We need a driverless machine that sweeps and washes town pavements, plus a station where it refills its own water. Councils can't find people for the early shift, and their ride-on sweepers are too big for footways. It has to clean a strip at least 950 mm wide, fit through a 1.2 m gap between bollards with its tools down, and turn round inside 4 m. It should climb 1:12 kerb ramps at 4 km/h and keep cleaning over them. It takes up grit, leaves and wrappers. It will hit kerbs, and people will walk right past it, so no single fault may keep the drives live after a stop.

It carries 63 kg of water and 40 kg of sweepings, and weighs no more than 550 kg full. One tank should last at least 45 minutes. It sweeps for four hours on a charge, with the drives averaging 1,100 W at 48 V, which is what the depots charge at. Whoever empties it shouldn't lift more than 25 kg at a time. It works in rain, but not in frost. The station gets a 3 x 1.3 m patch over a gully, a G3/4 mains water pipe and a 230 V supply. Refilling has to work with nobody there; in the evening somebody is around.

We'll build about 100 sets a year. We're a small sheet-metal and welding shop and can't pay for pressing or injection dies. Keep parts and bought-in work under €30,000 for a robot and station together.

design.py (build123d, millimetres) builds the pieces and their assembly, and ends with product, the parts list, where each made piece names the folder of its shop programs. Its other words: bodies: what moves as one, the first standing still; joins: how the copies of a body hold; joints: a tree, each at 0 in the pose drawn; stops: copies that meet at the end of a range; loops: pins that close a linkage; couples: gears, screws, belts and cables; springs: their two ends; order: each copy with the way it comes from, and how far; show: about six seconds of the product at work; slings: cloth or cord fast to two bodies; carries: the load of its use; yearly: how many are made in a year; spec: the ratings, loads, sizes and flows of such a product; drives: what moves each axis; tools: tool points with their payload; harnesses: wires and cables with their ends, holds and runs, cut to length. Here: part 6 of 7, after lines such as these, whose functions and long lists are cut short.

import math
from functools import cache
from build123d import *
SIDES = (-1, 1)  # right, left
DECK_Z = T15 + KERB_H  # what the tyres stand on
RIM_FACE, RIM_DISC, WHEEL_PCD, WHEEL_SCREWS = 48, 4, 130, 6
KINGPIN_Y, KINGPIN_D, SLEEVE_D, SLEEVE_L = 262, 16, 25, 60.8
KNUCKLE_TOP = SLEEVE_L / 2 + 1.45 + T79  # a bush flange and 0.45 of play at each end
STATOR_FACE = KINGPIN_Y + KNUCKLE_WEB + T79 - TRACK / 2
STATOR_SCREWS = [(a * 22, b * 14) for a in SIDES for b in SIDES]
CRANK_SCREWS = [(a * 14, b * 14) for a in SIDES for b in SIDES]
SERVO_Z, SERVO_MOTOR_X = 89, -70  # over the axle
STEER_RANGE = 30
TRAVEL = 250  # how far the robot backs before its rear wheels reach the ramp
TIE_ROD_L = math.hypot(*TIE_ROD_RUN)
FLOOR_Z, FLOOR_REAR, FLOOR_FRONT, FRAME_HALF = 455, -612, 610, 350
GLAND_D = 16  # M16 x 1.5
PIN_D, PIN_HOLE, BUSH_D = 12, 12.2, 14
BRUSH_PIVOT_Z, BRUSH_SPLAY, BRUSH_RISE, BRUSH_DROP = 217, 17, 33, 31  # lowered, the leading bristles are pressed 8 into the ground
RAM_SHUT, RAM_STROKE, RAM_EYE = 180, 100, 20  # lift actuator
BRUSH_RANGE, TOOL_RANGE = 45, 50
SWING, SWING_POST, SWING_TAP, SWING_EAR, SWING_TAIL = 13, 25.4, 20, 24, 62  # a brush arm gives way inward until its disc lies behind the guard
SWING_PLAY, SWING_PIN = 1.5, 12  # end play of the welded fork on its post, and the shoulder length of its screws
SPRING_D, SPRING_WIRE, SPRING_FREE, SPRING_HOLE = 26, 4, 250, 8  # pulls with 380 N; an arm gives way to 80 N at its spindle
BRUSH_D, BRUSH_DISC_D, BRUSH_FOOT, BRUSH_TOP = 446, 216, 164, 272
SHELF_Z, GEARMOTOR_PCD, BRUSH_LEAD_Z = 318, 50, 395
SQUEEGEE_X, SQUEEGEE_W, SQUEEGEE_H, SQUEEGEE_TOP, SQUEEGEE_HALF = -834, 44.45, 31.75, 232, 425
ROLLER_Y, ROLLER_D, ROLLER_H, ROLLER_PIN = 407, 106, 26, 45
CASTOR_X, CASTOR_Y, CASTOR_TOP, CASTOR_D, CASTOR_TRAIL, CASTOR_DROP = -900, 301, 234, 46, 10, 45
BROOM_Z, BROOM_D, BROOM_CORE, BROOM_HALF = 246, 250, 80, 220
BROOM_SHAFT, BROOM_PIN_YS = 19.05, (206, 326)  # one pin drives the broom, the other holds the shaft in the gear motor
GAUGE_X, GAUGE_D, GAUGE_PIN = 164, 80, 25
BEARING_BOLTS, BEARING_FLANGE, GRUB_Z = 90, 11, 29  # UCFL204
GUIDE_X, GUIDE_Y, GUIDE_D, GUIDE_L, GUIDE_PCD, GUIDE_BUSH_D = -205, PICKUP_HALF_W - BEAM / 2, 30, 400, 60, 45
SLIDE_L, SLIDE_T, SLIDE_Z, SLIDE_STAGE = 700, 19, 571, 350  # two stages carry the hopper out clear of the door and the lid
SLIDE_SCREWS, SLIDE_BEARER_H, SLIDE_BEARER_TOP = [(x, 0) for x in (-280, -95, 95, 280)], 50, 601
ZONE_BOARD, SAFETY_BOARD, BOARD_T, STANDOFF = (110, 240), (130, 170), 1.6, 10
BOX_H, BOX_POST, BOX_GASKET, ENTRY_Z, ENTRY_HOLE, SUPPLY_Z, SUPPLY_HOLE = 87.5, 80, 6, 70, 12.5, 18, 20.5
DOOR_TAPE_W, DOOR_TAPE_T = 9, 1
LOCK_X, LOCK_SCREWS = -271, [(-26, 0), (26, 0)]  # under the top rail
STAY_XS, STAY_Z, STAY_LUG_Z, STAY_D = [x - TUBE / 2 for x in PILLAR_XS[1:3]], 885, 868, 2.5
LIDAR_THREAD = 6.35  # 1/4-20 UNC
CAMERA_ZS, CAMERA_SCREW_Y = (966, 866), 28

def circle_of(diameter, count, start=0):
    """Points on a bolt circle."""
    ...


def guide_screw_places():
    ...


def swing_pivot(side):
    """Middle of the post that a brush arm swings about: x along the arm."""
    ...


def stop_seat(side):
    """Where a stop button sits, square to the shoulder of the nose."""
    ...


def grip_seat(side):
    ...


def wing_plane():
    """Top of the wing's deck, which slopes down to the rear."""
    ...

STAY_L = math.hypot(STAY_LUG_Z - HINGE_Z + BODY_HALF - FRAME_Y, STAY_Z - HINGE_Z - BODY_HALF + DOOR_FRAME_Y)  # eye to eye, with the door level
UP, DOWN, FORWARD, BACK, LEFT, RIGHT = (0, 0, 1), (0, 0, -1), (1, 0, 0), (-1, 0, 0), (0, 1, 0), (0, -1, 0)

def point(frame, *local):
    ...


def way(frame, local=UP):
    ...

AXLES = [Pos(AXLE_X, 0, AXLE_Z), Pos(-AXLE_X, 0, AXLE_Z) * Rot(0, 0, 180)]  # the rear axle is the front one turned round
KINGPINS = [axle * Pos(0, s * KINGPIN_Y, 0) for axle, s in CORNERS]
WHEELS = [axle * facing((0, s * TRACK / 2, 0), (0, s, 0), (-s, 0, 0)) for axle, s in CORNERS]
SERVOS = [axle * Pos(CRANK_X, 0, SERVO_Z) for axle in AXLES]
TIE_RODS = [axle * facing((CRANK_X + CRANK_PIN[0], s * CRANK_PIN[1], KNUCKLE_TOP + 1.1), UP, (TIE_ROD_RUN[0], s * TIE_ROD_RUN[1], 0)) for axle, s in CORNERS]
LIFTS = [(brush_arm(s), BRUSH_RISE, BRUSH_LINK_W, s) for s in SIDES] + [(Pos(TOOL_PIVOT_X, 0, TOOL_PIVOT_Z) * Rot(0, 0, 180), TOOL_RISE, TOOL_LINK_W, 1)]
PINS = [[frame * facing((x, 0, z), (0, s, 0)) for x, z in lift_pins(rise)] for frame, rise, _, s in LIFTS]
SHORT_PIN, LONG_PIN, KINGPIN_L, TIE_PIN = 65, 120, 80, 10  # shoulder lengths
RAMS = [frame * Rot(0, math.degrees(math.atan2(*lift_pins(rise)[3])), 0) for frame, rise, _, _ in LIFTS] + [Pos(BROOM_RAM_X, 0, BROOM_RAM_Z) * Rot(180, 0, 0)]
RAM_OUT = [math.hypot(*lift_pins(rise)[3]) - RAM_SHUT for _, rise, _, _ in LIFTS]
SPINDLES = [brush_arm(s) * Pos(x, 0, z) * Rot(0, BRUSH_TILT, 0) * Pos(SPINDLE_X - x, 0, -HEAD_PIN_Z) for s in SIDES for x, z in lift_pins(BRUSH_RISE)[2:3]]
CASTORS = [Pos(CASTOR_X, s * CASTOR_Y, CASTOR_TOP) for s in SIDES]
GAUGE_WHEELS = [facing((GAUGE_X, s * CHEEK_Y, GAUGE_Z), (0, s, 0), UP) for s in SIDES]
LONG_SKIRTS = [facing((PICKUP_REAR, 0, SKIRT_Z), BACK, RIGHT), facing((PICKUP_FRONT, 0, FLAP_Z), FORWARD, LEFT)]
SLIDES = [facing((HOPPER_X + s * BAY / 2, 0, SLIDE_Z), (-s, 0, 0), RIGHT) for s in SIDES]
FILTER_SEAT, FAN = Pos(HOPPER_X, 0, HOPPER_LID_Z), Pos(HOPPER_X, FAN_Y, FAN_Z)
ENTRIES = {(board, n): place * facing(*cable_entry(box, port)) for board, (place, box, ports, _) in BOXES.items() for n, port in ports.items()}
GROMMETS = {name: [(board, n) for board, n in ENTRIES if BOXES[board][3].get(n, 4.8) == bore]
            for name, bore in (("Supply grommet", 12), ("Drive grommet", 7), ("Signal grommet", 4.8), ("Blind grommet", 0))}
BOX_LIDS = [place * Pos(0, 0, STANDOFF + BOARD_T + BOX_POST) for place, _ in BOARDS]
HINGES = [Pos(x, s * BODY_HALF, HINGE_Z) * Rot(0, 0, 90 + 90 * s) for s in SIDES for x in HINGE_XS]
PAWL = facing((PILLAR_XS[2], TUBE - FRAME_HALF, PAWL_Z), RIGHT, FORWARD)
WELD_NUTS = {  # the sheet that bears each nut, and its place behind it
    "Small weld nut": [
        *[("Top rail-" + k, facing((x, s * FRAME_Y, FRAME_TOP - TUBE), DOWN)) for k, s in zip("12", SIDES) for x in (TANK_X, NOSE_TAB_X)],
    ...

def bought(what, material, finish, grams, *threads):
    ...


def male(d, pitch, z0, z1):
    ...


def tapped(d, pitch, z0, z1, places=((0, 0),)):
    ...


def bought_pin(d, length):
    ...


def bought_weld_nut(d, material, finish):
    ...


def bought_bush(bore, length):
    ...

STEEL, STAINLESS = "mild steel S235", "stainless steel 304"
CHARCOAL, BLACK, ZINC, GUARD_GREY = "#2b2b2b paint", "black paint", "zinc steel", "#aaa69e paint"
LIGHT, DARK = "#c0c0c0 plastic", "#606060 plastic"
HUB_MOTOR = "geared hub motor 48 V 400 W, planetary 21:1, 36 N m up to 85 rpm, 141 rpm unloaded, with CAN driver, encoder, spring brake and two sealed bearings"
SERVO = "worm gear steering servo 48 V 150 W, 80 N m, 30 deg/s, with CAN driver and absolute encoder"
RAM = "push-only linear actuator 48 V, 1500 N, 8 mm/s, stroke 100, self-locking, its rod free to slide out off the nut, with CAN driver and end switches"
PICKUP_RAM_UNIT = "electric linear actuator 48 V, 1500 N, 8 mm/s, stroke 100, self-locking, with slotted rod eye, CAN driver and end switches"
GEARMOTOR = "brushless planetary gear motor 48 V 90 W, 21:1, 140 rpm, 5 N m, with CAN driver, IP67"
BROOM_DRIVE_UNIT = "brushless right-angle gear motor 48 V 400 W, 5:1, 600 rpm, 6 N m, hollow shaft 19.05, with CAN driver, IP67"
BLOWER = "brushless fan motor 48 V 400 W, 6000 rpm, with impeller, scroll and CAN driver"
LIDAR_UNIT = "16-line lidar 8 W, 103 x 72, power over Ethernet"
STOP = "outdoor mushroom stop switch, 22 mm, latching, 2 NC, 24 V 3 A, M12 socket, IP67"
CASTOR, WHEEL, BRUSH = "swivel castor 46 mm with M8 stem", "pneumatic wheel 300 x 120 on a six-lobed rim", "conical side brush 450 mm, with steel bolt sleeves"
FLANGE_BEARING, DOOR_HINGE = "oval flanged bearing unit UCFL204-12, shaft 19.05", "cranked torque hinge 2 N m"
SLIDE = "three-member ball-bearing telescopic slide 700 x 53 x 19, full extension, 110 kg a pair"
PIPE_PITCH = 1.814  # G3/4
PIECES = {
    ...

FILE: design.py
    "Sensor nut": bought("panel nut M18 x 1", "stainless steel", "stainless steel", 8, *tapped(18, 1, 0, 5)),
    "Backflow preventer": bought("backflow preventer G3/4 with strainer", "brass", "brass", 800, male(26.4, PIPE_PITCH, 0, -30), male(26.4, PIPE_PITCH, 100, 115)),
    "Inlet nut": bought("back nut G3/4", "brass", "brass", 25, *tapped(26.4, PIPE_PITCH, 0, 5)),
    "Flow meter": bought("pulse water meter G3/4, 24 V", "brass", "brass", 350, *tapped(26.4, PIPE_PITCH, 0, 16), male(26.4, PIPE_PITCH, 70, 85)),
    "Fill valve": bought("water solenoid valve G3/4, 24 V 8 W, normally closed, with hose barb", "brass", "brass", 700, *tapped(26.4, PIPE_PITCH, 0, 16)),
    "Station controller": bought("station controller 230 V to 24 V 60 W with radio, fuse and 30 mA residual current device, IP65", "PC", "grey plastic", 1800),
    "Mains inlet": bought("mains inlet socket 230 V 10 A, two poles and earth, IP68, M16 panel thread", "brass", "nickel", 35, male(GLAND_D, 1.5, 0, -16)),
    "Hub stator": bought(HUB_MOTOR, "steel", "dark grey paint", 4800, *tapped(8, 1.25, STATOR_FACE, -35, STATOR_SCREWS)),
    "Hub rotor": bought(HUB_MOTOR, "aluminium", "#262626 paint", 3400, *tapped(8, 1.25, RIM_FACE, RIM_FACE - 15, circle_of(WHEEL_PCD, WHEEL_SCREWS))),
    "Rim": bought(WHEEL, "aluminium", "#9a9a9a paint", 1000),
    "Tyre": bought(WHEEL, "rubber", "#343434 rubber", 3000),
    "Servo case": bought(SERVO, "aluminium", "dark grey paint", 4200),
    "Servo output": bought(SERVO, "steel", "steel", 1400, *tapped(6, 1, KNUCKLE_TOP - SERVO_Z, KNUCKLE_TOP - SERVO_Z + 14, CRANK_SCREWS)),
    "Actuator case": bought(RAM, "aluminium", "black paint", 800),
    "Actuator rod": bought(RAM, "stainless steel", "stainless steel", 260),
    "Pickup actuator case": bought(PICKUP_RAM_UNIT, "aluminium", "black paint", 800),
    "Pickup actuator rod": bought(PICKUP_RAM_UNIT, "stainless steel", "stainless steel", 350),
    "Brush motor": bought(GEARMOTOR, "aluminium", "black paint", 1600, *tapped(5, 0.8, 0, 12, circle_of(GEARMOTOR_PCD, 4, 45))),
    "Brush shaft": bought(GEARMOTOR, "steel", "steel", 260, *tapped(8, 1.25, BRUSH_TOP + 0.5, BRUSH_TOP + 22.5)),
    "Brush key": bought("shaft key of the gear motor, 6 x 6 x 28, round ends", "steel C45", "steel", 8),
    "Brush disc": bought(BRUSH, "PP", "#666666 plastic", 650),
    "Brush bristles": bought(BRUSH, "PP bristle", "#f5cf00 plastic", 900),
    "Spray nozzle": bought("flat fan spray nozzle M6, 110 degrees, 0.23 L/min at 4 bar", "stainless steel", "stainless steel", 10, male(6, 1, 0, -5)),
    "Drip valve": bought("spring-loaded anti-drip valve, opens at 0.5 bar, M10 with sealing ring, barb for 10 x 8 hose", STAINLESS, "stainless steel", 45, male(10, 1.5, 0, -6)),
    "Saddle spring": bought("disc spring 12.5 x 6.2 x 0.5, free height 0.85, DIN 2093 B", "spring steel", "stainless steel", 0.4),
    "Swing spring": bought(f"stainless extension spring with two loops, wire {SPRING_WIRE}, outside {SPRING_D}, 52 coils, free length {SPRING_FREE}, 4 N/mm",
                           "spring steel", "stainless steel", 370),
    "Contact edge": bought("pressure-sensitive safety cord 8 mm, 1.7 m, closes at 20 N, 8k2 end resistor, M12 socket, self-adhesive, IP67", "rubber EPDM", "#aaa69e rubber", 90),
    "Tank outlet": bought("spin-weld hose tail for 10 x 8 hose", "HDPE", "white plastic", 2),
    "Level sensor": bought("hydrostatic level sensor 24 V, 4-20 mA, M8 socket, in a spin-weld boss", "HDPE", "white plastic", 25),
    **dict.fromkeys(("Yoke knob", "Broom knob"), bought("star knob 32, stainless M6x16 stud, DIN 6336", "PA6", "black plastic", 15, male(6, 1, 0, -16))),
    "Castor knob": bought("star knob 40, stainless M8x65 stud, DIN 6336", "PA6", "black plastic", 42, male(8, 1.25, 0, -65)),
    "Castor stem": bought(CASTOR, "steel", ZINC, 50, male(8, 1.25, 0, 20)),
    "Castor fork": bought(CASTOR, "steel", ZINC, 70),
    "Castor wheel": bought(CASTOR, "PA6", "dark grey plastic", 35),
    "Guide rod": bought("hardened stainless linear shaft 30 h6 x 400, one end tapped M8", "stainless steel 440C", "stainless steel", 2190, *tapped(8, 1.25, 0, 20)),
    "Guide bush": bought("sealed stainless flanged linear ball bush LMF30LUU, 5490 N static", "stainless steel", "stainless steel", 680),
    "Gauge wheel": bought("polyurethane wheel 80 x 25 with sealed bearings, bore 12, 100 kg", "PA6", "dark grey plastic", 160),
    "Duct cuff": bought("pipe cuff with wiper lip, 114 to 89", "rubber EPDM", "black rubber", 50),
    "Broom": bought("roller broom 250 x 440, eight rows of polypropylene bristles, bore 19.15 with drive slot", "PP bristle", "#f5cf00 plastic", 2600),
    "Bearing screw": bought("carriage bolt M10 x 30, DIN 603, A2", STAINLESS, "stainless steel", 31, male(10, 1.5, -4, -30)),
    "Spring pin": bought("spring pin ISO8752 6 x 40", "spring steel", "blackened steel", 6),
    "Bearing housing": bought(FLANGE_BEARING, "cast iron", "dark grey paint", 380),
    "Bearing ring": bought(FLANGE_BEARING, "bearing steel 100Cr6", "steel", 110,
                           {"male": False, "d": 6, "pitch": 1, "from": [14.5, 0, GRUB_Z], "to": [BROOM_SHAFT / 2, 0, GRUB_Z]}),
    "Broom motor": bought(BROOM_DRIVE_UNIT, "aluminium", "black paint", 2900),
    "Broom output": bought(BROOM_DRIVE_UNIT, "steel", "steel", 500),
    "Slide outer": bought(SLIDE, "steel", ZINC, 1000, *tapped(5, 0.8, 0, 6, SLIDE_SCREWS)),
    "Slide middle": bought(SLIDE, "steel", ZINC, 800),
    "Slide inner": bought(SLIDE, "steel", ZINC, 600, *tapped(5, 0.8, SLIDE_T, 8.6, SLIDE_SCREWS)),
    "Hopper seal": bought("hollow flocked sealing profile 20 x 24, 30 N/m at 25%, self-adhesive, 1.9 m", "rubber EPDM", "black rubber", 170),
    "Strap liner": bought("ribbed rubber liner for tank straps 40 x 5, self-adhesive, 0.8 m", "rubber EPDM", "black rubber", 150),
    "Roof seal": bought("soft closed-cell EPDM foam strip 9 x 8, self-adhesive, 0.95 m", "foam", "black foam", 10),
    "Filter": bought("washable pleated panel filter 260 x 520 x 70, 2.2 m2, class M, with gasketed flange", "polyester", "white plastic", 1700),
    "Filter rapper": bought("electromagnetic filter rapper 48 V 40 W, with CAN driver, IP65", "steel", "black paint", 650),
    "Suction sensor": bought("pressure sensor 0 to -5 kPa, 24 V, CAN, M16", STAINLESS, "stainless steel", 70, male(GLAND_D, 1.5, 0, -8)),
    "Filter screw": bought("knurled thumb screw M5 x 12, DIN 653", STAINLESS, "stainless steel", 11, male(5, 0.8, 0, -12)),
    "Exhaust hose": bought("spiral air hose, bore 76, 0.65 m", "rubber EPDM", "black rubber", 350),
    "Exhaust clip": bought("worm drive hose clip 70 to 90, DIN 3017", STAINLESS, "stainless steel", 28),
    "Exhaust vent": bought("round louvred vent with a hose spigot of 76", "ASA", DARK, 35),
    "Lid knob": bought("star knob 25, stainless M5x35 stud, DIN 6336", "PA6", "black plastic", 12, male(5, 0.8, 0, -35)),
    "Lid insert": bought("knurled heat-set insert M5 x 9.5", "brass", "brass", 2, *tapped(5, 0.8, 0, 9.5)),
    "Fan case": bought(BLOWER, "aluminium", "aluminium", 3600),
    "Fan wheel": bought(BLOWER, "aluminium", "aluminium", 700),
    "Pump": bought("diaphragm water pump 48 V 30 W, 1.2 L/min at 4 bar, with barbs for 10 x 8 hose, strainer and CAN driver", "PP", "black plastic", 1800),
    "Battery": bought("LiFePO4 battery pack 48 V 125 Ah with CAN BMS, charger pilot input, thermistors, isolator, 40 A main fuse, 16 A charge fuse and 10 A auxiliary fuse, IP54",
                      "steel", "#27406b paint", 55000),
    "Contactor": bought("sealed DC contactor 100 A, coil 24 V 6 W, with mirror contact and terminal boots", "PA6", "black plastic", 430),
    "Precharge resistor": bought("aluminium-housed resistor 33 ohm 100 W, with leads", "aluminium", "aluminium", 110),
    "Precharge relay": bought("sealed DC relay 60 V 10 A, coil 24 V 1.5 W, with force-guided break contact, 6.3 blades and coil lead", "PA6", "black plastic", 90),
    "Sounder": bought("broadband vehicle warning sounder 24 V 2 W, 85 dB, M16 hollow stud, IP67", "ABS", "black plastic", 50, male(GLAND_D, 1.5, 0, -12)),
    "Radar": bought("short-range radar 60 GHz, 24 V 2 W, CAN, field 150 x 130 degrees, M8 socket, self-adhesive face, IP67", "PC", "black plastic", 45),
    "Door lock": bought("solenoid guard lock 24 V 2.5 W, locked under power, 1000 N, with two positively opened contacts, IP67", "PA6", "black plastic", 160,
                        *tapped(5, 0.8, 0, -12, LOCK_SCREWS)),
    "Door stay": bought(f"pre-stretched braided polyester cord {STAY_D}, 1.8 kN, {STAY_L:.0f} between its thimbles", "polyester cord", "black cord", 3),
    "Stay thimble": bought("round cord thimble 11 x 4.5, bore 5.3", STAINLESS, "stainless steel", 1.3),
    "Lid post": bought("hexagon standoff M3 x 80, male-female", "brass", "nickel", 17, male(3, 0.5, 0, -6), *tapped(3, 0.5, BOX_POST, BOX_POST - 7)),
    "Supply grommet": bought("membrane grommet M20 for 10 to 14 mm, IP67", "rubber EPDM", "black rubber", 2),
    "Drive grommet": bought("membrane grommet M12 for 5 to 7 mm, IP67", "rubber EPDM", "black rubber", 1),
    "Signal grommet": bought("membrane grommet M12 for 3 to 5 mm, IP67", "rubber EPDM", "black rubber", 1),
    "Blind grommet": bought("membrane grommet M12, unpierced, IP67", "rubber EPDM", "black rubber", 1),
    "Converter": bought("DC/DC converter 48 V to 24 V 150 W, IP67", "aluminium", "aluminium", 550),
    "Computer": bought("fanless navigation computer 24 V 45 W with IMU, RTK receiver, modem, PoE port and CAN", "aluminium", "dark grey paint", 2200),
    "Standoff": bought("hexagon standoff M3 x 10, male-female", "brass", "nickel", 2, male(3, 0.5, 0, -6), *tapped(3, 0.5, STANDOFF, 3)),
    "Cable gland": bought("low dome gland M16 x 1.5 for 5 to 8 mm cable, IP68", "PA6", "black plastic", 6, male(GLAND_D, 1.5, 0, -8)),
    "Hose gland": bought("low dome gland M16 x 1.5 for 8 to 10 mm hose, IP68", "PA6", "black plastic", 6, male(GLAND_D, 1.5, 0, -8)),
    "Short boss": bought("bonding fastener, M5 collar 15 high on a 24 disc", STAINLESS, "stainless steel", 14, *tapped(5, 0.8, 0, 12)),
    "Long boss": bought("bonding fastener, M5 collar 25 high on a 24 disc", STAINLESS, "stainless steel", 23, *tapped(5, 0.8, 0, 12)),
    "Tail lamp": bought("LED tail lamp strip 24 V 5 W, self-adhesive", "acrylic", "#e01010 plastic", 130),
    "Side lamp": bought("LED marker lamp strip 24 V 1 W, self-adhesive", "acrylic", "#1c1cb0 plastic", 10),
    "Reflector": bought("side reflector 96 x 22, self-adhesive", "acrylic", "#858585 plastic", 14),
    "Headlamp": bought("LED headlamp 24 V 12 W, M8 socket in an M16 stud", "aluminium", "white plastic", 220, male(GLAND_D, 1.5, 0, -14)),
    "Panel nut": bought("panel nut M16 x 1.5", "brass", "nickel", 8, *tapped(GLAND_D, 1.5, 0, 5)),
    "Door tape": bought(f"double-sided acrylic foam tape {DOOR_TAPE_W} x {DOOR_TAPE_T}, for outdoor panels, 1.5 m", "foam", "black foam", 10),
    "Hinge base": bought(DOOR_HINGE, STAINLESS, "dark grey paint", 55),
    "Hinge leaf": bought(DOOR_HINGE, STAINLESS, "dark grey paint", 65),
    "Door catch": bought("magnetic push catch 20 x 14, 60 N, M5", "steel", "nickel", 30, *tapped(5, 0.8, 0, 12)),
    "Lidar base": bought(LIDAR_UNIT, "aluminium", "aluminium", 400, *tapped(LIDAR_THREAD, 1.27, 0, 8)),
    "Lidar screw": bought("socket cap screw 1/4-20 UNC x 1/2", STAINLESS, "stainless steel", 6, male(LIDAR_THREAD, 1.27, 0, -12.7)),
    "Lidar window": bought(LIDAR_UNIT, "PC", "#404040 plastic", 330),
    "Lidar cap": bought(LIDAR_UNIT, "aluminium", "aluminium", 100),
    "Lidar washer": bought("large washer 6.4 x 18 x 1.6", STAINLESS, "stainless steel", 3),
    "Hopper washer": bought("large washer 5.3 x 15 x 1.2", STAINLESS, "stainless steel", 1.5),
    "Small weld nut": bought_weld_nut(5, STEEL, BLACK), "Servo nut": bought_weld_nut(6, STEEL, BLACK),
    "Large weld nut": bought_weld_nut(8, STEEL, BLACK), "Knob nut": bought_weld_nut(6, STAINLESS, "stainless steel"),
    "Earth stud": bought("flanged earth weld stud M5, masked for coating", STEEL, ZINC, 5),
    "Charge socket": bought("female M12 power socket for the charger with screw cap, 63 V 16 A, L-coded, two power and two pilot poles, IP67, M16 panel thread",
                            "brass", "nickel", 45, male(GLAND_D, 1.5, 0, -16)),
    "Funnel seal": bought("tank grommet for a pipe of 50 in a hole of 64", "rubber EPDM", "black rubber", 30),
    "Hose sleeve": bought("long flanged grommet for a hole of 18", "rubber EPDM", "black rubber", 5),
    "Hose grommet": bought("flanged grommet for a hole of 27", "rubber EPDM", "black rubber", 2),
    "Hose clip": bought("bonded saddle clip for 12 mm hose", "PA6", "black plastic", 6),
    "Camera": bought("stereo camera, USB, 5 V 2 W, IP67", "aluminium", "dark grey paint", 110,
                     *[{"male": False, "d": 4, "pitch": 0.7, "from": [0, s * CAMERA_SCREW_Y, 0], "to": [9, s * CAMERA_SCREW_Y, 0]} for s in SIDES]),
    "Sonar": bought("ultrasonic range sensor 30 mm, 24 V, CAN, M8 socket", "ABS", "dark grey plastic", 50),
    "Stop body": bought(STOP, "PA6", "light grey plastic", 14, male(22, 1.5, -0.5, -15)),
    "Stop head": bought(STOP, "PA6", "#c01010 plastic", 14),
    "Stop nut": bought(STOP, "PA6", "grey plastic", 4, *tapped(22, 1.5, 0, -6)),
    "Stop contacts": bought(STOP, "PA6", "grey plastic", 28),
    "Antenna": bought("GNSS and LTE patch antenna with SMA socket, self-adhesive", "ABS", "#555555 plastic", 40),
    "Kingpin bush": bought_bush(KINGPIN_D, 16), "Tie rod bush": bought_bush(PIN_D, 8), "Swing bush": bought_bush(PIN_D, 8), "Link bush": bought_bush(PIN_D, 3),
    "Kingpin": bought_pin(KINGPIN_D, KINGPIN_L), "Tie rod pin": bought_pin(PIN_D, TIE_PIN), "Swing pin": bought_pin(PIN_D, SWING_PIN), "Roller pin": bought_pin(PIN_D, ROLLER_PIN),
    "Short pin": bought_pin(PIN_D, SHORT_PIN), "Long pin": bought_pin(PIN_D, LONG_PIN), "Gauge pin": bought_pin(PIN_D, GAUGE_PIN),
    # Grade A2 throughout; screws into metal that have no lock nut are fitted with medium threadlocker
    **{name: {"bought": size, "material": STAINLESS} for size, names in {
        "ISO7040 M12": "Kingpin nut", "ISO7040 M10": "Pin nut, Bearing nut, Gauge nut", "ISO7040 M8": "Castor nut", "ISO7040 M5": "Pawl nut, Stay nut, Hopper nut",
        "ISO4032 M10": "Counter nut", "ISO4026 M6x6": "Grub screw", "STUD M5x16": "Hopper stud",
        "ISO7380 M3x6": "Board screw, Box screw", "ISO7380 M4x8": "Hatch screw", "ISO7380 M4x10": "Camera screw", "ISO7380 M4x25": "String guard screw",
        "ISO7380 M5x8": "Fan screw, Rapper screw, Pump screw, Hinge screw", "ISO7380 M5x10": "Strap screw, Unit screw, Drawer screw, Stay screw",
        "ISO7380 M5x12": "Strip screw, Riser screw, Slide screw", "ISO7380 M5x16": "Blade screw",
        "ISO7380 M6x16": "Crank screw, Saddle screw", "ISO7380 M8x16": "Stator screw, Wheel screw, Guide rod screw",
        "ISO4762 M5x12": "Motor screw", "ISO4762 M6x25": "Guide bush screw", "ISO4762 M5x35": "Panel screw, Lock screw", "ISO4762 M5x50": "Tank screw",
        "ISO4762 M5x40": "Pawl screw, Nose screw, Stay bolt", "ISO4762 M6x20": "Servo screw", "ISO4762 M8x16": "Battery screw, Post screw", "ISO4762 M8x45": "Cabinet screw",
        "ISO4762 M8x20": "Hub screw, Guard screw", "ISO4762 M8x30": "Brush screw",
        "TAPPING 2.9x9.5": "Wing plate screw", "TAPPING 3.5x9.5": "Fill head screw", "TAPPING 4.2x13": "Dome screw", "TAPPING 4.8x38": "Shell screw",
    }.items() for name in names.split(", ")},
}

# ======================================================================== bodies and joints

def some(name, first=1, last=None):
    return [f"{name}-{k}" for k in range(first, (last or first) + 1)]


def batch(name, count, k):
    """The k-th set of count copies."""
    return some(name, count * (k - 1) + 1, count * k)


def each(names, k=1):
    return [f"{name}-{k}" for name in names.split(", ")]


def hinge(name, on, moves, frame, local_axis=UP, **more):
    return {"name": name, "type": "hinge", "on": on, "moves": moves, "at": point(frame), "axis": way(frame, local_axis), **more}


def slide(name, on, moves, frame, local_axis, travel, **more):
    return {**hinge(name, on, moves, frame, local_axis, **more), "type": "slide", "range": travel}


HANDS = {1: "Right", 2: "Left"}
AXLE_NAMES, LIFT_NAMES = {1: "front", 2: "rear"}, {1: "right brush", 2: "left brush", 3: "tool"}
KNUCKLES = {1: "Right knuckle-1", 2: "Left knuckle-1", 3: "Right knuckle-2", 4: "Left knuckle-2"}
LIFT_LINKS = {1: batch("Brush link", 2, 1), 2: batch("Brush link", 2, 2), 3: batch("Tool link", 2, 1)}
LIFT_RAMS = {k: each("Actuator case, Actuator rod", k) for k in LIFT_NAMES}
LIFT_BOLTS = {1: batch("Short pin", 4, 1), 2: batch("Short pin", 4, 2), 3: batch("Long pin", 4, 1)}
LIFT_NUTS = {1: some("Pin nut", 1, 4), 2: some("Pin nut", 5, 8), 3: some("Pin nut", 11, 14)}
LIFT_SPACERS = {1: batch("Short spacer", 4, 1), 2: batch("Short spacer", 4, 2), 3: batch("Long spacer", 4, 1)}


def put(copies, come_from=None, travel=60):
    step = {"put": [copies] if isinstance(copies, str) else list(copies)}
    return {**step, "from": list(come_from), "travel": travel} if come_from else step


def put_by(copies, *moves):
    """A step with several straight moves, told from the copies' place outward."""
    return {**put(copies), "path": [list(move) for move in moves]}


def group(name, *steps):
    return {"group": name, "steps": list(steps)}


def members(*steps):
    """All the copies that these steps put."""
    return [c for step in steps for c in (members(*step["steps"]) if "group" in step else step["put"]) if c[0] != "@"]


def nuts_on(*sheets):
    """The steps that put the weld nuts on these sheets, one for each side that they come from."""
    sides = {}
    for name, nuts in WELD_NUTS.items():
        for k, (sheet, place) in enumerate(nuts, 1):
            if sheet in sheets:
                sides.setdefault((sheet, tuple(way(place))), []).append(f"{name}-{k}")
    return [put(copies, side, 15) for (_, side), copies in sides.items()]


def grommet(board, number):
    return next(f"{name}-{ports.index((board, number)) + 1}" for name, ports in GROMMETS.items() if (board, number) in ports)


def grommet_steps():
    """One step for each wall of each box."""
    walls = {}
    for (board, number), place in ENTRIES.items():
        walls.setdefault((board, tuple(way(place))), []).append(grommet(board, number))
    return [put(copies, side, 10) for (_, side), copies in walls.items()]


def box_lid(k, lid, gasket):
    out = way(BOX_LIDS[k - 1])
    return [group(f"box lid {k}", put(lid), put(gasket, way(BOX_LIDS[k - 1], DOWN))), put(f"@box lid {k}", out, 30), put(batch("Box screw", 4, k), out, 20)]


def outward(k):
    return RIGHT if k == 1 else LEFT


def inward(k):
    return LEFT if k == 1 else RIGHT


PLATFORM = [
    put("Platform pan-1"), put(each("Right kerb, Left kerb"), UP), put(some("Kerb cap", 1, 2), FORWARD), put(some("End kerb", 1, 2), UP), put(some("Kerb sleeve", 1, 2), FORWARD),
    put(some("Bearer", 1, 4) + ["Spine-1"], UP), put("Centre plate-1", UP), put("Centre plate-2", UP), put(some("Ramp rib", 1, 6), BACK), put("Ramp plate-1", UP),
    put("Post base-1", LEFT), put(some("Post web", 1, 2), UP),
    group("post", put("Post foot-1"), put("Post-1", UP), put("Fill arm-1", RIGHT, 80)), put("@post", UP), put(some("Post screw", 1, 4), UP),
    group("cabinet", put("Plinth beam-1"), put(some("Plinth sleeve", 1, 2), BACK), put("Plinth-1", FORWARD), put("Plinth sole-1", UP, 110),
          put("Cabinet floor-1", UP), *nuts_on("Cabinet floor-1"), put("Earth stud-1", UP), put("Cabinet body-1", UP), put(some("Hatch bar", 1, 2), RIGHT),
          put("Cabinet upright-1", BACK), put("Cabinet roof-1", UP), put("Cabinet front-1", BACK)),
    put("@cabinet", FORWARD), put_by(some("Cabinet screw", 1, 2), (-100, 0, 0), (0, 0, 100)),
    put("Marker plate-1", BACK), put("Marker mask-1", BACK), put(each("Station aerial, Dock sensor"), BACK),
    put_by("Sensor nut-1", (160, 0, 0), (0, 0, -500), (0, 200, 0)), put_by("Sensor nut-2", (160, 0, 0), (0, 300, 0)),
    put_by("Hose grommet-1", (0, 0, 230), (0, 100, 0)), put("Hose sleeve-1", BACK), put("Hose sleeve-2", RIGHT),
    put_by("Station controller-1", (0, 0, 200), (0, 550, 0)), put(some("Unit screw", 13, 16), UP, 250),
    put_by("Mains inlet-1", (0, -40, 0), (80, 0, 200), (0, 150, 0)), put("Panel nut-3", LEFT, 20),
    put_by("Backflow preventer-1", (0, -50, 0), (-90, 0, 250), (0, 250, 0)), put("Inlet nut-1", LEFT, 35),
    *[put_by(unit, (0, -20, 0), (0, 0, 250), (-90, 0, 0), (0, 350, 0)) for unit in each("Flow meter, Fill valve")],
    put("Fill head-1", RIGHT), put("Fill head screw-1", DOWN), put(some("Hose clip", 1, 4), UP), put("Post cap-1", UP), put("Arm plug-1", LEFT),
    put_by(["Grating-2", "Grating-4"], (-30, 0, 0), (0, 0, 60)), put(["Grating-1", "Grating-3"], UP),
    put("Cabinet hatch-1", LEFT), put(some("Hatch screw", 1, 6), LEFT)]

FRAME = [
    put("Floor-1"), *nuts_on("Floor-1"), put(some("Chassis rail", 1, 2), DOWN), put("Front plate-1", FORWARD), *nuts_on("Front plate-1"), put(some("Swing post", 1, 2), FORWARD),
    put(some("Axle post", 1, 4), DOWN), put(some("Servo plate", 1, 2), DOWN, 80), *nuts_on("Servo plate-1", "Servo plate-2"),
    put(some("Axle beam", 1, 2), DOWN), put(some("Kingpin sleeve", 1, 4), DOWN, 70), put("Tool base-1", BACK),
    put("Zone supply wall-1", UP, 100), put("Zone drive wall-1", UP, 100),
    put(some("Lift lug", 1, 2), UP), put(some("Rear pillar", 1, 2) + some("Door pillar", 1, 4) + some("Front pillar", 1, 2) + some("Tail pillar", 1, 2), UP),
    put(some("Belt rail", 1, 2), UP, 420), put(some("Slide bearer", 1, 2) + some("Runner", 1, 2), UP, 380), put(some("Runner stop", 1, 4), UP),
    group("tray", put("Electrics tray-1"), *nuts_on("Electrics tray-1"), put("Zone supply wall-2", UP, 100), put("Zone drive wall-2", UP, 100)), put("@tray", UP, 100),
    put("Cable ladder-1", DOWN, 20), put("Bulkhead-1", FORWARD), *nuts_on("Bulkhead-1"),
    put("Upper safety wall-1", FORWARD, 100), put("Lower safety wall-1", FORWARD, 100), put("Canopy-1", FORWARD, 100),
    put(some("Top rail", 1, 2) + ["Tail rail-1"], UP), put("Hopper lid-1", UP), *nuts_on("Top rail-1", "Top rail-2"),
    put("Filter wall-1", UP, 100), put("Filter wall-2", UP, 100), put("Fan plate-1", UP),
    put(some("Kingpin bush", 1, 8)[::2], UP, 30), put(some("Kingpin bush", 1, 8)[1::2], DOWN, 30),
    put_by("Cable gland-3", (0, 0, 60), (100, 250, 0)), put_by("Cable gland-4", (0, 0, 60), (100, -250, 0)),
    *[put(gland, UP, 20) for gland in some("Cable gland", 1, 2) + some("Cable gland", 5, 14) + ["Hose gland-1"]],
    put(some("Cable gland", 15, 19), FORWARD, 20), put("Sounder-1", DOWN), *grommet_steps(),
    *[step for n in range(1, 5) for step in (put(f"Stay thimble-{n + 4}", BACK, 20), put(f"Stay bolt-{n}", BACK, 45), put(f"Stay nut-{n}", FORWARD, 15))],
    put(some("Tank pad", 1, 4), UP), *[put(f"Door lock-{k}", outward(k)) for k in HANDS], put(some("Lock screw", 1, 4), UP)]

CRANKS = {a: group(f"{end} servo", put(each("Servo case, Servo output", a)), put(f"Steering crank-{a}", DOWN), put(batch("Crank screw", 4, a), DOWN)) for a, end in AXLE_NAMES.items()}
HUBS = {k: group(f"hub {k}", put(KNUCKLES[k]), put(each("Hub stator, Hub rotor", k), way(WHEELS[k - 1])), put(batch("Stator screw", 4, k), way(WHEELS[k - 1], DOWN))) for k in KNUCKLES}
RODS = {k: group(f"tie rod {k}", put(f"Tie rod-{k}"), put(batch("Tie rod bush", 2, k), DOWN)) for k in KNUCKLES}
RUNNING_GEAR = [
    *[step for a, end in AXLE_NAMES.items() for step in (
        CRANKS[a], put(f"@{end} servo", way(AXLES[a - 1], BACK), 130),
        put_by(batch("Servo screw", 4, a), (0, 0, 95), (190 * way(AXLES[a - 1], FORWARD)[0], 0, 0)))],
    *[step for k in KNUCKLES for step in (
        HUBS[k], put(f"@hub {k}", way(WHEELS[k - 1]), 120), put(f"Kingpin-{k}", UP, 105), put(f"Kingpin nut-{k}", DOWN),
        RODS[k], put(f"@tie rod {k}", UP, 10), put(batch("Tie rod pin", 2, k), UP, 28), put(batch("Counter nut", 2, k), DOWN))]]
ROAD_WHEELS = [step for k in KNUCKLES for step in (put(each("Rim, Tyre", k), way(WHEELS[k - 1]), 130), put(batch("Wheel screw", WHEEL_SCREWS, k), way(WHEELS[k - 1])))]

ABOVE, BELOW = ({k: way(SPINDLES[k - 1], side) for k in HANDS} for side in (UP, DOWN))  # along each spindle
BRUSH_HEADS = {k: group(
    f"{LIFT_NAMES[k]} head", put(f"Brush head-{k}"), put(f"Motor shelf-{k}", way(SPINDLES[k - 1], FORWARD)),
    put(each("Brush motor, Brush shaft", k), ABOVE[k]), put(batch("Motor screw", 4, k), BELOW[k]), put(f"Brush key-{k}", way(SPINDLES[k - 1], FORWARD)),
    put(f"String guard-{k}", BELOW[k], 100), put(batch("String guard screw", 2, k), BELOW[k]),
    put(f"{hand} dome-1", ABOVE[k], 140), put(batch("Dome screw", 2, k), way(SPINDLES[k - 1], BACK)),
    *[put(copy, BELOW[k]) for copy in each("Brush hub, Hub washer, Hub screw", k)]) for k, hand in HANDS.items()}
BRUSHES = {k: [put(each("Brush disc, Brush bristles", k), BELOW[k], 30), put(batch("Brush screw", 3, k), BELOW[k], 35)] for k in HANDS}
BRUSH_BASES = {k: group(
    f"{LIFT_NAMES[k]} base", put(f"Brush base-{k}"), put(f"Swing ear-{k}", UP), put(f"Swing lever-{k}", DOWN),
    put(f"Swing bush-{2 * k - 1}", DOWN, 20), put(f"Swing bush-{2 * k}", UP, 20)) for k in HANDS}

TOOL_HEAD = group(
    "tool head", put("Tool head-1"), put(each("Tool beam, Spray bar"), BACK), put("Spray bar cap-1", RIGHT), put("Spray bar cap-2", LEFT),
    group("mount", put("Squeegee mount-1"), *nuts_on("Squeegee mount-1")), put("@mount", BACK),
    put(some("Spray nozzle", 1, 5), DOWN), put("Drip valve-1", FORWARD))
HOOD = [
    group("hood", put("Right hood-1"), put(some("Short boss", 15, 16), DOWN), put("Right hood shoulder-1", UP, 120), put("Hood bridge-1", LEFT),
          put("Hood arch-1", DOWN), put("Left hood shoulder-1", LEFT), put("Left hood-1", LEFT, 160), put(some("Short boss", 17, 18), DOWN),
          put("Shoulder cover-1", BACK), *[put_by(f"Hood skirt-{k}", (0, -20 * s, 0), (0, 0, -40)) for k, s in zip(HANDS, SIDES)]),
    put("@hood", UP, 250), put_by(some("Panel screw", 27, 30), (0, 0, -38), (50, 0, 0), (0, 0, -160))]
SQUEEGEE = [
    group("squeegee", put("Squeegee saddle-1"), put(["Squeegee post-1", *some("Saddle bar", 1, 2)], UP), put("Squeegee yoke-1", UP), put("Squeegee rail-1", DOWN),
          put(each("Top nut bar, Blade nut bar"), LEFT, 860), put(some("Saddle spring", 1, 4), UP, 20), put(some("Saddle screw", 1, 4), UP, 20),
          put("Squeegee blade-1", FORWARD), put("Blade strip-1", FORWARD), put(some("Blade screw", 1, 6), FORWARD),
          put(some("Castor bracket", 1, 2), UP), put(some("Castor knob", 1, 2), UP, 70), put(some("Castor nut", 1, 2), UP),
          *[put(each("Castor stem, Castor fork, Castor wheel", k), DOWN) for k in HANDS],
          put(some("Guide roller", 1, 2), UP), put(some("Roller pin", 1, 2), UP, 70)),
    put("@squeegee", BACK), put(some("Yoke knob", 1, 4), BACK)]


def lift_steps(k, *head):
    """Head, links and actuator of a parallel lift are pinned together on the bench, then hung in their base."""
    name, frame, across = LIFT_NAMES[k], LIFTS[k - 1][0], PINS[k - 1][0]
    links = []
    for n, link in enumerate(LIFT_LINKS[k], 1):
        bushes = batch("Link bush", 4, 2 * k - 2 + n)
        links.append(group(f"{name} link {n}", put(link), put(bushes[::2], way(across)), put(bushes[1::2], way(across, DOWN))))
    bench = group(
        f"{name} lift", *head, *links, put(f"@{name} link 2", way(frame, BACK)), put(LIFT_RAMS[k], way(RAMS[k - 1], DOWN)),
        put(LIFT_SPACERS[k][2:], DOWN), put(LIFT_BOLTS[k][3], way(across), 140), put(f"@{name} link 1", DOWN), put(LIFT_BOLTS[k][2], way(across), 140),
        put(LIFT_NUTS[k][2:], way(across, DOWN), 20), put(LIFT_SPACERS[k][:2], way(frame, BACK)), *(HOOD if k == 3 else ()))
    return [bench, put(f"@{name} lift", way(frame, FORWARD), 80), put(LIFT_BOLTS[k][:2], way(across), 140), put(LIFT_NUTS[k][:2], way(across, DOWN), 20)]


GUARD = [
    group("guard", put("Guard loop-1"), put("Guard upright-2", RIGHT, 200),
          group("guard half", put("Guard loop-2"), put("Guard upright-1", LEFT, 200)), put("@guard half", RIGHT),
          put(some("Guard strut", 1, 4), BACK), put("Guard tie-1", BACK, 400), put(some("Guard foot", 1, 2), BACK), put("Contact edge-1", FORWARD)),
    put("@guard", FORWARD, 500), put(some("Guard screw", 1, 4), FORWARD)]

BROOM_SIDES = {k: group(
    f"broom side {k}", put(f"Broom side plate-{k}"), put(batch("Bearing screw", 2, k), inward(k)),
    put(each(("Bearing housing, Bearing ring", "Broom motor, Broom output")[k - 1]), outward(k)), put(batch("Bearing nut", 2, k), outward(k)),
    put(f"Side skirt-{k}", outward(k)), put(f"Side skirt strip-{k}", outward(k)), put(batch("Strip screw", 2, 3 + k), outward(k)),
    group(f"broom cover {k}", put(f"{hand} broom cover-1"), put(batch("Long boss", 2, 5 + k), inward(k)), put(f"Cover strap-{k}", inward(k)), put(batch("Strap screw", 2, 2 + k), inward(k))),
    put(f"@broom cover {k}", outward(k)), put(batch("Strap screw", 2, k), outward(k))) for k, hand in HANDS.items()}
PICKUP = group(
    "pickup", put("Broom housing-1"), *nuts_on("Broom housing-1"), put(some("Funnel plate", 1, 2), BACK), *[put(f"Broom cheek-{k}", outward(k)) for k in HANDS], put("Duct-1", UP),
    put(some("Lift lug", 3, 4) + some("Outrigger", 1, 2), BACK), put(some("Guide rod", 1, 2), UP), put(some("Guide rod screw", 1, 2), DOWN),
    *[step for k in HANDS for step in (
        put(f"Gauge wheel-{k}", outward(k)), put(f"Gauge pin-{k}", outward(k)), put(f"Gauge nut-{k}", inward(k)),
        put(("Rear skirt-1", "Front skirt-1")[k - 1], way(LONG_SKIRTS[k - 1])), put(f"Long skirt strip-{k}", way(LONG_SKIRTS[k - 1])),
        put(batch("Strip screw", 3, k), way(LONG_SKIRTS[k - 1])))],
    BROOM_SIDES[2], put("@broom side 2", LEFT), put(some("Broom knob", 3, 4), LEFT),
    put("Broom shaft-1", RIGHT, 620), put(some("Spring pin", 1, 2), DOWN), put("Broom-1", RIGHT, 520),
    BROOM_SIDES[1], put("@broom side 1", RIGHT), put(some("Broom knob", 1, 2), RIGHT), put("Grub screw-1", FORWARD, 15))
PICKUP_RAM = each("Pickup actuator case, Pickup actuator rod")
PICKUP_LIFT = [
    *[put_by(f"Guide bush-{k + upper}", (0, 0, lift), (-60, 0, 0), (0, 220 * s, 0)) for k, s in zip(HANDS, SIDES) for upper, lift in ((0, 114), (2, 1))],
    *[put_by(f"Guide bush screw-{n}", (0, 0, 30), (math.copysign(60, x - GUIDE_X), 0, 0), (0, 0, 130), (0, math.copysign(220, y), 0))
      for n, (x, y) in enumerate(guide_screw_places(), 1)],
    group("riser", put("Riser-1"), put("Riser flange-1", DOWN), put("Riser collar-1", UP), put("Riser seal-1", UP), put("Glide ring-1", UP)),
    put("@riser", UP, 140), put_by(some("Riser screw", 1, 2), (0, 0, 15), (0, 400, 0)), put_by("Riser screw-3", (0, 0, 15), (0, -400, 0)), put("Duct cuff-1", DOWN),
    PICKUP, put("@pickup", DOWN, 200), put(PICKUP_RAM, UP, 15),
    put(some("Lug spacer", 1, 2), FORWARD, 30), put(some("Lug spacer", 3, 4), BACK, 30),
    put_by("Short pin-9", (0, -90, 0), (60, 0, 0), (0, 0, 150)), put_by("Pin nut-9", (0, 20, 0), (60, 0, 0), (0, 0, 150)), put("Short pin-10", RIGHT, 90), put("Pin nut-10", LEFT, 20)]

ELECTRICS = [
    put("Battery-1", BACK, 300), put(some("Battery screw", 1, 4), UP, 20),
    put(some("Contactor", 1, 2) + each("Precharge resistor, Precharge relay, Converter"), UP), put(some("Unit screw", 1, 8) + some("Unit screw", 17, 18), UP),
    put("Charge socket-1", LEFT), put_by("Panel nut-4", (0, -60, 0), (0, 0, 250)), put("Computer-1", FORWARD, 100), put(some("Unit screw", 9, 12), FORWARD, 100),
    *[put(copies, UP, 110) for k in (1, 2) for copies in (batch("Standoff", 6, k), f"Zone board-{k}", batch("Board screw", 2, k) + batch("Lid post", 4, k))],
    put(some("Standoff", 13, 17), FORWARD, 100), put("Safety board-1", FORWARD, 100), put(["Board screw-5", *batch("Lid post", 4, 3)], FORWARD, 100),
    put("Hopper seal-1", DOWN), put("Filter-1", DOWN, 100), put("Leaf screen-1", DOWN), put(some("Filter screw", 1, 6), DOWN),
    put(each("Filter rapper, Suction sensor"), UP), put(some("Rapper screw", 1, 4), UP),
    group("exhaust", put("Exhaust hose-1"), put("Exhaust clip-1", FORWARD), put("Exhaust clip-2", BACK), put(each("Fan case, Fan wheel"), FORWARD)),
    put_by("@exhaust", (0, 0, 1), (45, 0, 0), (0, 0, 300)), put(some("Fan screw", 1, 4), UP)]
TANK = [group("tank", put("Tank-1"), put(each("Tank outlet, Level sensor"), DOWN), put("Funnel seal-1", UP)), put("@tank", UP, 330),
        group("strap", put("Tank strap-1"), put("Strap liner-1", FORWARD), put("Antenna-1", UP)), put("@strap", UP, 160), put(some("Tank screw", 1, 2), UP)]

NOSE = [
    group("nose", put("Nose-1"), put(each("Right nose foot, Right nose tab"), LEFT), put(each("Left nose foot, Left nose tab"), RIGHT),
          put("Roof gutter-1", BACK), put("Roof seal-1", UP),
          put("Lidar boss-1", UP), put(each("Lidar base, Lidar window, Lidar cap"), UP), put("Lidar washer-1", DOWN), put("Lidar screw-1", DOWN),
          put(each("Right lamp pocket, Left lamp pocket, Upper sensor pocket, Lower sensor pocket"), FORWARD, 160),
          put(some("Headlamp", 1, 2) + some("Camera", 1, 2) + some("Sonar", 1, 2), FORWARD, 160), put(some("Panel nut", 1, 2) + some("Camera screw", 1, 4) + ["Radar-3"], BACK),
          *[step for k, s in zip(HANDS, SIDES) for step in (
              put(each("Stop body, Stop head", k), way(stop_seat(s))), put(f"Stop nut-{k}", way(stop_seat(s), DOWN)), put(f"Stop contacts-{k}", way(stop_seat(s), DOWN)))]),
    put_by("@nose", (70, 0, 0), (40, 0, 100), (0, 0, 650)), put(some("Nose screw", 1, 2), UP),
    *[put_by(batch("Shell screw", 2, 2 + k), (-100, 0, 0), (0, 60 * inward(k)[1], 0), (0, 0, 650)) for k in HANDS]]
LID_FEET = each("Rear right lid foot, Rear left lid foot, Front right lid foot, Front left lid foot")
LID = [
    group("lid", put("Lid-1"), put(LID_FEET, DOWN), put(some("Lid insert", 1, 4), DOWN), *[put(f"Lid grip-{k}", way(grip_seat(s))) for k, s in zip(HANDS, SIDES)],
          put("Cap tape-1", BACK), put("Tail cap-1", BACK), put("Filler plate-1", UP, 120)),
    put("@lid", UP, 200), *[put_by([f"Lid knob-{k}", f"Lid knob-{k + 2}"], (0, 0, -38), (-20, 0, 0), (0, 100 * s, 0)) for k, s in zip(HANDS, SIDES)]]
WING = [
    *[step for k, hand in HANDS.items() for step in (
        put(f"{hand} wing cheek-1", outward(k)), put(batch("Shell screw", 2, k), inward(k)), put(f"Reflector-{k}", outward(k)))],
    put("Wing deck-1", way(wing_plane().location)), put("Wing plate-1", way(wing_plane().location)), put(some("Wing plate screw", 1, 8), way(wing_plane().location))]
SIDE_PANELS = [
    *[step for k, hand in HANDS.items() for step in (
        group(f"sill {k}", put(f"{hand} sill-1"), put(batch("Long boss", 3, k) + [f"Radar-{k}"], inward(k)), put(f"Side lamp-{k}", outward(k))),
        put(f"@sill {k}", outward(k)), put_by(some("Panel screw", 12 + 3 * k, 14 + 3 * k), (0, 38 * inward(k)[1], 0), (0, 0, 150), (-40, 0, 0), (0, 150 * outward(k)[1], 0)),
        group(f"rear quarter {k}", put(f"{hand} rear quarter-1"), put(batch("Short boss", 2, k), inward(k))),
        put(f"@rear quarter {k}", outward(k)), put_by(batch("Panel screw", 2, k), (0, 38 * inward(k)[1], 0), (-60, 0, 0)),
        group(f"front quarter {k}", put(f"{hand} front quarter-1"), put(some("Short boss", 2 + 3 * k, 4 + 3 * k), inward(k))),
        put(f"@front quarter {k}", outward(k)), put(some("Panel screw", 2 + 3 * k, 4 + 3 * k), inward(k), 38),
        put(f"Door catch-{k}", outward(k)), put(f"Panel screw-{24 + k}", inward(k), 38))]]
TAIL = [
    group("tail panel", put("Tail panel-1"), put(some("Short boss", 11, 14) + ["Radar-4"], FORWARD), put(["Exhaust vent-1", *some("Sonar", 3, 4)], BACK)),
    put("@tail panel", BACK), put(some("Panel screw", 11, 14), FORWARD, 38),
    group("bumper", put("Bumper-1"), put(some("Long boss", 7, 10), FORWARD), put("Tail lamp-1", BACK)), put("@bumper", BACK, 160), put(some("Panel screw", 21, 24), FORWARD, 48)]
HOPPER = [
    put(some("Hopper stud", 1, 4), DOWN, 20),
    group("hopper", put("Hopper-1"), put("Standpipe-1", UP, 360), put(each("Hopper web, Short hopper web"), UP, 360), put("Hopper grip-1", RIGHT)), put("@hopper", UP, 100),
    *[put_by(batch(name, 2, k), (0, 0, 20), (-40 * s, 0, 0), (0, 0, 340)) for name in ("Hopper washer", "Hopper nut") for k, s in zip((1, 2), SIDES)],
    *[step for k, hand in HANDS.items() for step in (
        group(f"bin {k}", put(f"{hand} bin-1"), *[put_by(grip, (-40 * s, 0, 0), (0, 0, 80)) for grip, s in zip(batch("Bin grip", 2, k), SIDES)]), put(f"@bin {k}", UP, 360))]]
DRAWER = [
    group("drawer", put("Drawer-1"), *[step for k in HANDS for step in (
        put(each("Slide outer, Slide middle, Slide inner", k), way(SLIDES[k - 1], DOWN)), put(batch("Drawer screw", 4, k), way(SLIDES[k - 1])))], *HOPPER),
    put("@drawer", RIGHT, 740), *[put_by(batch("Slide screw", 4, k), (20 * s, 0, 0), (0, 0, -43), (-60 * s, 0, 0), (0, -700, 0)) for k, s in zip(HANDS, SIDES)]]
DOORS = [step for k, hand in HANDS.items() for step in (
    *[put(each("Hinge base, Hinge leaf", n), UP, 20) for n in (2 * k - 1, 2 * k)], put(batch("Hinge screw", 4, k), UP, 12))]
DOOR_PANELS = {k: group(
    f"door {k}", put(f"Door bar-{k}"), put(batch("Door rib", 2, k) + batch("Stay lug", 2, k), DOWN), put(f"Lock tongue-{k}", inward(k)),
    put(f"Door tape-{k}", outward(k)), put(f"{hand} door-1", outward(k)), put(f"Door strike-{k}", inward(k)),
    put(batch("Stay thimble", 2, k), BACK, 20), put(batch("Stay screw", 2, k), BACK, 20)) for k, hand in HANDS.items()}
DOOR_SKINS = [step for k in HANDS for step in (DOOR_PANELS[k], put(f"@door {k}", outward(k)), {**put(batch("Door stay", 2, k)), "in_place": "tied"})]

ROBOT = group(
    "robot", *FRAME, *RUNNING_GEAR, *PICKUP_LIFT,
    *[step for k in HANDS for step in (
        BRUSH_BASES[k], put(f"@{LIFT_NAMES[k]} base", way(LIFTS[k - 1][0], FORWARD)), put(f"Swing pin-{2 * k - 1}", UP), put(f"Swing pin-{2 * k}", DOWN),
        *lift_steps(k, *BRUSH_HEADS[k]["steps"]))],
    put("Swing spring-1", DOWN),
    *lift_steps(3, *TOOL_HEAD["steps"]), put("Pump-1", LEFT, 140), put(some("Pump screw", 1, 4), UP, 110),
    *SIDE_PANELS, *ELECTRICS, *TAIL, *[step for k in (1, 2) for step in box_lid(k, *each("Zone lid, Zone gasket", k))], *box_lid(3, *each("Safety lid, Safety gasket")),
    *WING, *NOSE, *TANK, *SQUEEGEE, *GUARD, *BRUSHES[1], *BRUSHES[2], *ROAD_WHEELS, *DRAWER,
    put_by("Hopper pawl-1", (0, 0, 5), (-40, 0, 0), (0, -100, 0)), put("Pawl screw-1", LEFT), put("Pawl nut-1", RIGHT), *LID, *DOORS, *DOOR_SKINS)
ORDER = [*PLATFORM, ROBOT, put("@robot", BACK, 2300)]

BODIES, JOINTS, LOOPS, COUPLES, DRIVES, STOPS = {}, [], [], [], [], []


def body(name, *copies):
    """Lists a body; copies that a smaller body has taken already stay there."""
    taken = {c for listed in BODIES.values() for c in listed}
    BODIES[name] = [c for c in copies if c not in taken]


body("station", *members(*PLATFORM))
# The robot only stands on the gratings, and drives and steers freely off the ramp
JOINTS.append(slide("travel", "station", "robot", Pos(0, 0, DECK_Z), FORWARD, [-TRAVEL, 0], lifts_off=True))

for a, end in AXLE_NAMES.items():
    body(f"{end} crank", *each("Servo output, Steering crank", a), *batch("Crank screw", 4, a), *batch("Tie rod pin", 4, a)[::2], *batch("Counter nut", 4, a)[::2])
    JOINTS.append(hinge(f"{end} steering", "robot", f"{end} crank", SERVOS[a - 1], range=[-STEER_RANGE, STEER_RANGE]))
    DRIVES.append({"joint": f"{end} steering", "by": each("Servo case, Servo output", a), "rated": 80, "peak": 120, "speed": 30, "brake": True})
    for k in (2 * a - 1, 2 * a):
        body(f"knuckle {k}", KNUCKLES[k], *each("Hub stator, Kingpin, Kingpin nut", k), *batch("Stator screw", 4, k), *each("Tie rod pin, Counter nut", 2 * k))
        body(f"tie rod {k}", *members(RODS[k]))
        body(f"wheel {k}", *each("Hub rotor, Rim, Tyre", k), *batch("Wheel screw", WHEEL_SCREWS, k))
        JOINTS += [hinge(f"kingpin {k}", "robot", f"knuckle {k}", KINGPINS[k - 1]),
                   hinge(f"tie rod {k}", f"{end} crank", f"tie rod {k}", TIE_RODS[k - 1]),
                   hinge(f"wheel {k}", f"knuckle {k}", f"wheel {k}", Pos(WHEELS[k - 1].position), LEFT)]
        LOOPS.append({"between": [f"tie rod {k}", f"knuckle {k}"], "at": point(TIE_RODS[k - 1], TIE_ROD_L, 0, 0), "axis": UP})
        COUPLES.append({"follows": f"wheel {k}", "drive": "travel", "friction": True, "between": [f"Tyre-{k}", f"Grating-{(2, 4, 3, 1)[k - 1]}"]})
        DRIVES.append({"joint": f"wheel {k}", "by": each("Hub stator, Hub rotor", k), "rated": 36, "peak": 72, "speed": 846, "brake": True})

for k, hand in HANDS.items():
    side, name = hand.lower(), LIFT_NAMES[k]
    body(name, *each("Brush shaft, Brush key, Brush hub, Hub washer, Hub screw", k), *members(*BRUSHES[k]))
    body(f"{side} roller", f"Guide roller-{k}")
    body(f"{side} gauge wheel", f"Gauge wheel-{k}")
    body(f"{side} castor fork", f"Castor fork-{k}")
    body(f"{side} castor wheel", f"Castor wheel-{k}")
    body(f"{side} door", *members(DOOR_PANELS[k]), *batch("Hinge leaf", 2, k))
    body(f"{name} base", *members(BRUSH_BASES[k]), *LIFT_BOLTS[k][:2], *LIFT_NUTS[k][:2], *LIFT_SPACERS[k][:2])
    JOINTS.append(hinge(f"{name} swing", "robot", f"{name} base", swing_pivot(SIDES[k - 1]), (0, 0, -SIDES[k - 1]), range=[0, SWING], after={f"{name} lift": BRUSH_DROP}))
    STOPS += [{"joint": f"{name} swing", "at": end, "between": [f"Brush base-{k}", rest]} for end, rest in ((0, "Front plate-1"), (SWING, f"Swing post-{k}"))]

for k, name in LIFT_NAMES.items():
    frame, pins = LIFTS[k - 1][0], [Pos(pin.position) * Rot(LIFTS[k - 1][0].orientation) for pin in PINS[k - 1]]
    base, head = (f"{name} base", members(BRUSH_HEADS[k])) if k in HANDS else ("robot", members(TOOL_HEAD, *HOOD, *SQUEEGEE))
    body(f"{name} lower link", LIFT_LINKS[k][0], *batch("Link bush", 4, 2 * k - 1))
    body(f"{name} upper link", LIFT_LINKS[k][1], *batch("Link bush", 4, 2 * k))
    body(f"{name} head", *head, *LIFT_BOLTS[k][2:], *LIFT_NUTS[k][2:], *LIFT_SPACERS[k][2:])
    body(f"{name} actuator", LIFT_RAMS[k][0])
    body(f"{name} actuator rod", LIFT_RAMS[k][1])
    JOINTS += [hinge(f"{name} lift", base, f"{name} lower link", pins[0], LEFT, range=[0, BRUSH_RANGE if k in HANDS else TOOL_RANGE]),
               hinge(f"{name} upper link", base, f"{name} upper link", pins[1], LEFT),
               hinge(f"{name} head", f"{name} lower link", f"{name} head", pins[2], LEFT),
               hinge(f"{name} actuator", base, f"{name} actuator", pins[0], LEFT),
               slide(f"{name} stroke", f"{name} actuator", f"{name} actuator rod", RAMS[k - 1], UP, [-RAM_OUT[k - 1], RAM_STROKE - RAM_OUT[k - 1]])]
    LOOPS += [{"between": [f"{name} {part}", f"{name} head"], "at": point(pins[3]), "axis": way(frame, LEFT)} for part in ("upper link", "actuator rod")]
    DRIVES.append({"joint": f"{name} lift", "by": LIFT_RAMS[k], "rated": 100, "peak": 100, "speed": 5, "brake": True})  # 1500 N on a 69 mm lever

for k, hand in HANDS.items():
    side, name = hand.lower(), LIFT_NAMES[k]
    JOINTS += [hinge(f"{name} spin", f"{name} head", name, SPINDLES[k - 1] * Pos(0, 0, SHELF_Z)),
               hinge(f"{side} roller", "tool head", f"{side} roller", Pos(SQUEEGEE_X, SIDES[k - 1] * ROLLER_Y, SQUEEGEE_TOP + ROLLER_PIN / 2)),
               hinge(f"{side} castor swivel", "tool head", f"{side} castor fork", CASTORS[k - 1]),
               hinge(f"{side} castor wheel", f"{side} castor fork", f"{side} castor wheel", CASTORS[k - 1] * Pos(-CASTOR_TRAIL, 0, -CASTOR_DROP), LEFT),
               hinge(f"{side} door", "robot", f"{side} door", HINGES[2 * k - 1], FORWARD, range=[0, 90], holds_by=each("Hinge base, Hinge leaf", 2 * k))]
    DRIVES.append({"joint": f"{name} spin", "by": each("Brush motor, Brush shaft", k), "rated": 5, "peak": 12, "speed": 840})

body("broom", *each("Broom, Broom shaft, Broom output, Bearing ring, Grub screw"), *some("Spring pin", 1, 2))
body("pickup", *members(PICKUP), PICKUP_RAM[1], "Short pin-10", "Pin nut-10", *some("Lug spacer", 3, 4))
body("fan wheel", "Fan wheel-1")
body("rear slide", "Slide middle-1")
body("front slide", "Slide middle-2")
body("hopper", "Drawer-1", *members(*HOPPER), *some("Slide inner", 1, 2), *some("Drawer screw", 1, 8))
body("hopper pawl", "Hopper pawl-1")
body("robot", *members(ROBOT))
STAGES = [("rear slide", "robot", 1, "Slide middle, Slide outer"), ("front slide", "robot", 2, "Slide middle, Slide outer"), ("hopper", "rear slide", 1, "Slide inner, Slide middle")]
JOINTS += [slide("pickup lift", "robot", "pickup", Pos(GUIDE_X, 0, FLOOR_Z), DOWN, [0, RAM_STROKE]),
           hinge("broom", "pickup", "broom", Pos(0, 0, BROOM_Z), LEFT),
           *[hinge(f"{hand.lower()} gauge wheel", "pickup", f"{hand.lower()} gauge wheel", GAUGE_WHEELS[k - 1] * Pos(0, 0, GAUGE_PIN / 2)) for k, hand in HANDS.items()],
           hinge("fan", "robot", "fan wheel", FAN),
           hinge("hopper pawl", "robot", "hopper pawl", PAWL, DOWN, range=[0, 90], holds_by="hand"),
           *[slide(name, on, name, SLIDES[k - 1], FORWARD, [0, SLIDE_STAGE], holds_by="hand",
                   after={"right door": 90, "hopper pawl": 90, **{stage[0]: SLIDE_STAGE for stage in STAGES[:n]}}) for n, (name, on, k, _) in enumerate(STAGES)]]
STOPS += [*[{"joint": name, "at": end, "between": each(pair, k)} for end in (0, SLIDE_STAGE) for name, _, k, pair in STAGES],
          *[{"joint": "hopper pawl", "at": end, "between": ["Hopper pawl-1", rest]} for end, rest in ((0, "Slide bearer-2"), (90, "Runner-1"))],
          *[{"joint": "pickup lift", "at": end, "between": PICKUP_RAM[::-1]} for end in (0, RAM_STROKE)]]
DRIVES += [{"joint": "pickup lift", "by": PICKUP_RAM, "rated": 1500, "peak": 1500, "speed": 8, "brake": True},
           {"joint": "broom", "by": each("Broom motor, Broom output"), "rated": 6, "peak": 13, "speed": 3600},
           {"joint": "fan", "by": each("Fan case, Fan wheel"), "rated": 0.6, "peak": 1.2, "speed": 36000}]


# ======================================================================== joins

def joined(how, one, others):
    return [[other, one, how] for other in others]


BOX_WALLS = {**{f"Zone board-{k}": each("Zone supply wall, Zone drive wall", k) for k in (1, 2)}, "Safety board-1": each("Upper safety wall, Lower safety wall")}
JOINS = [
    # MIG welds of the station's three weldments: platform, post and cabinet
    *joined("weld", "Platform pan-1", each("Right kerb, Left kerb") + some("End kerb", 1, 2) + some("Bearer", 1, 4) + ["Spine-1"]),
    *joined("weld", "Right kerb-1", ["Kerb cap-1", *some("End kerb", 1, 2)]), *joined("weld", "Left kerb-1", ["Kerb cap-2", "Post base-1", *some("End kerb", 1, 2)]),
    *[j for k in (1, 3) for j in joined("weld", f"Bearer-{k}", some("Centre plate", 1, 2))],
    *joined("weld", "Ramp plate-1", some("Ramp rib", 1, 6) + ["End kerb-1"]), *joined("weld", "Post-1", each("Post foot, Fill arm")),
    ["Post cap-1", "Post-1", "press"], ["Arm plug-1", "Fill arm-1", "press"],
    *[j for web in some("Post web", 1, 2) for j in joined("weld", web, each("Post base, Left kerb"))],
    *joined("weld", "Plinth-1", each("Plinth beam, Plinth sole")), *joined("weld", "Cabinet floor-1", each("Plinth, Cabinet body, Cabinet upright, Earth stud")),
    *joined("weld", "End kerb-2", some("Kerb sleeve", 1, 2)), *joined("weld", "Plinth beam-1", some("Plinth sleeve", 1, 2)), *joined("glue", "Platform pan-1", some("Hose clip", 1, 4)),
    *joined("weld", "Cabinet body-1", each("Cabinet roof, Cabinet front") + some("Hatch bar", 1, 2)), *joined("glue", "Marker plate-1", each("Cabinet front, Marker mask")),
    *[[f"Grating-{g}", bearer, "rests"] for g in range(1, 5) for bearer in batch("Bearer", 2, (g + 1) // 2)],
    # MIG welds of the chassis
    *joined("weld", "Floor-1", [c for name in ("Chassis rail", "Rear pillar", "Front pillar", "Tail pillar", "Lift lug") for c in some(name, 1, 2)] + some("Door pillar", 1, 4)),
    *joined("weld", "Chassis rail-1", ["Front plate-1", "Axle post-1", "Axle post-4"]), *joined("weld", "Chassis rail-2", ["Front plate-1", "Axle post-2", "Axle post-3"]),
    *[j for a in AXLE_NAMES for j in joined("weld", f"Axle beam-{a}", batch("Axle post", 2, a) + batch("Kingpin sleeve", 2, a)) + joined("weld", f"Servo plate-{a}", batch("Axle post", 2, a))],
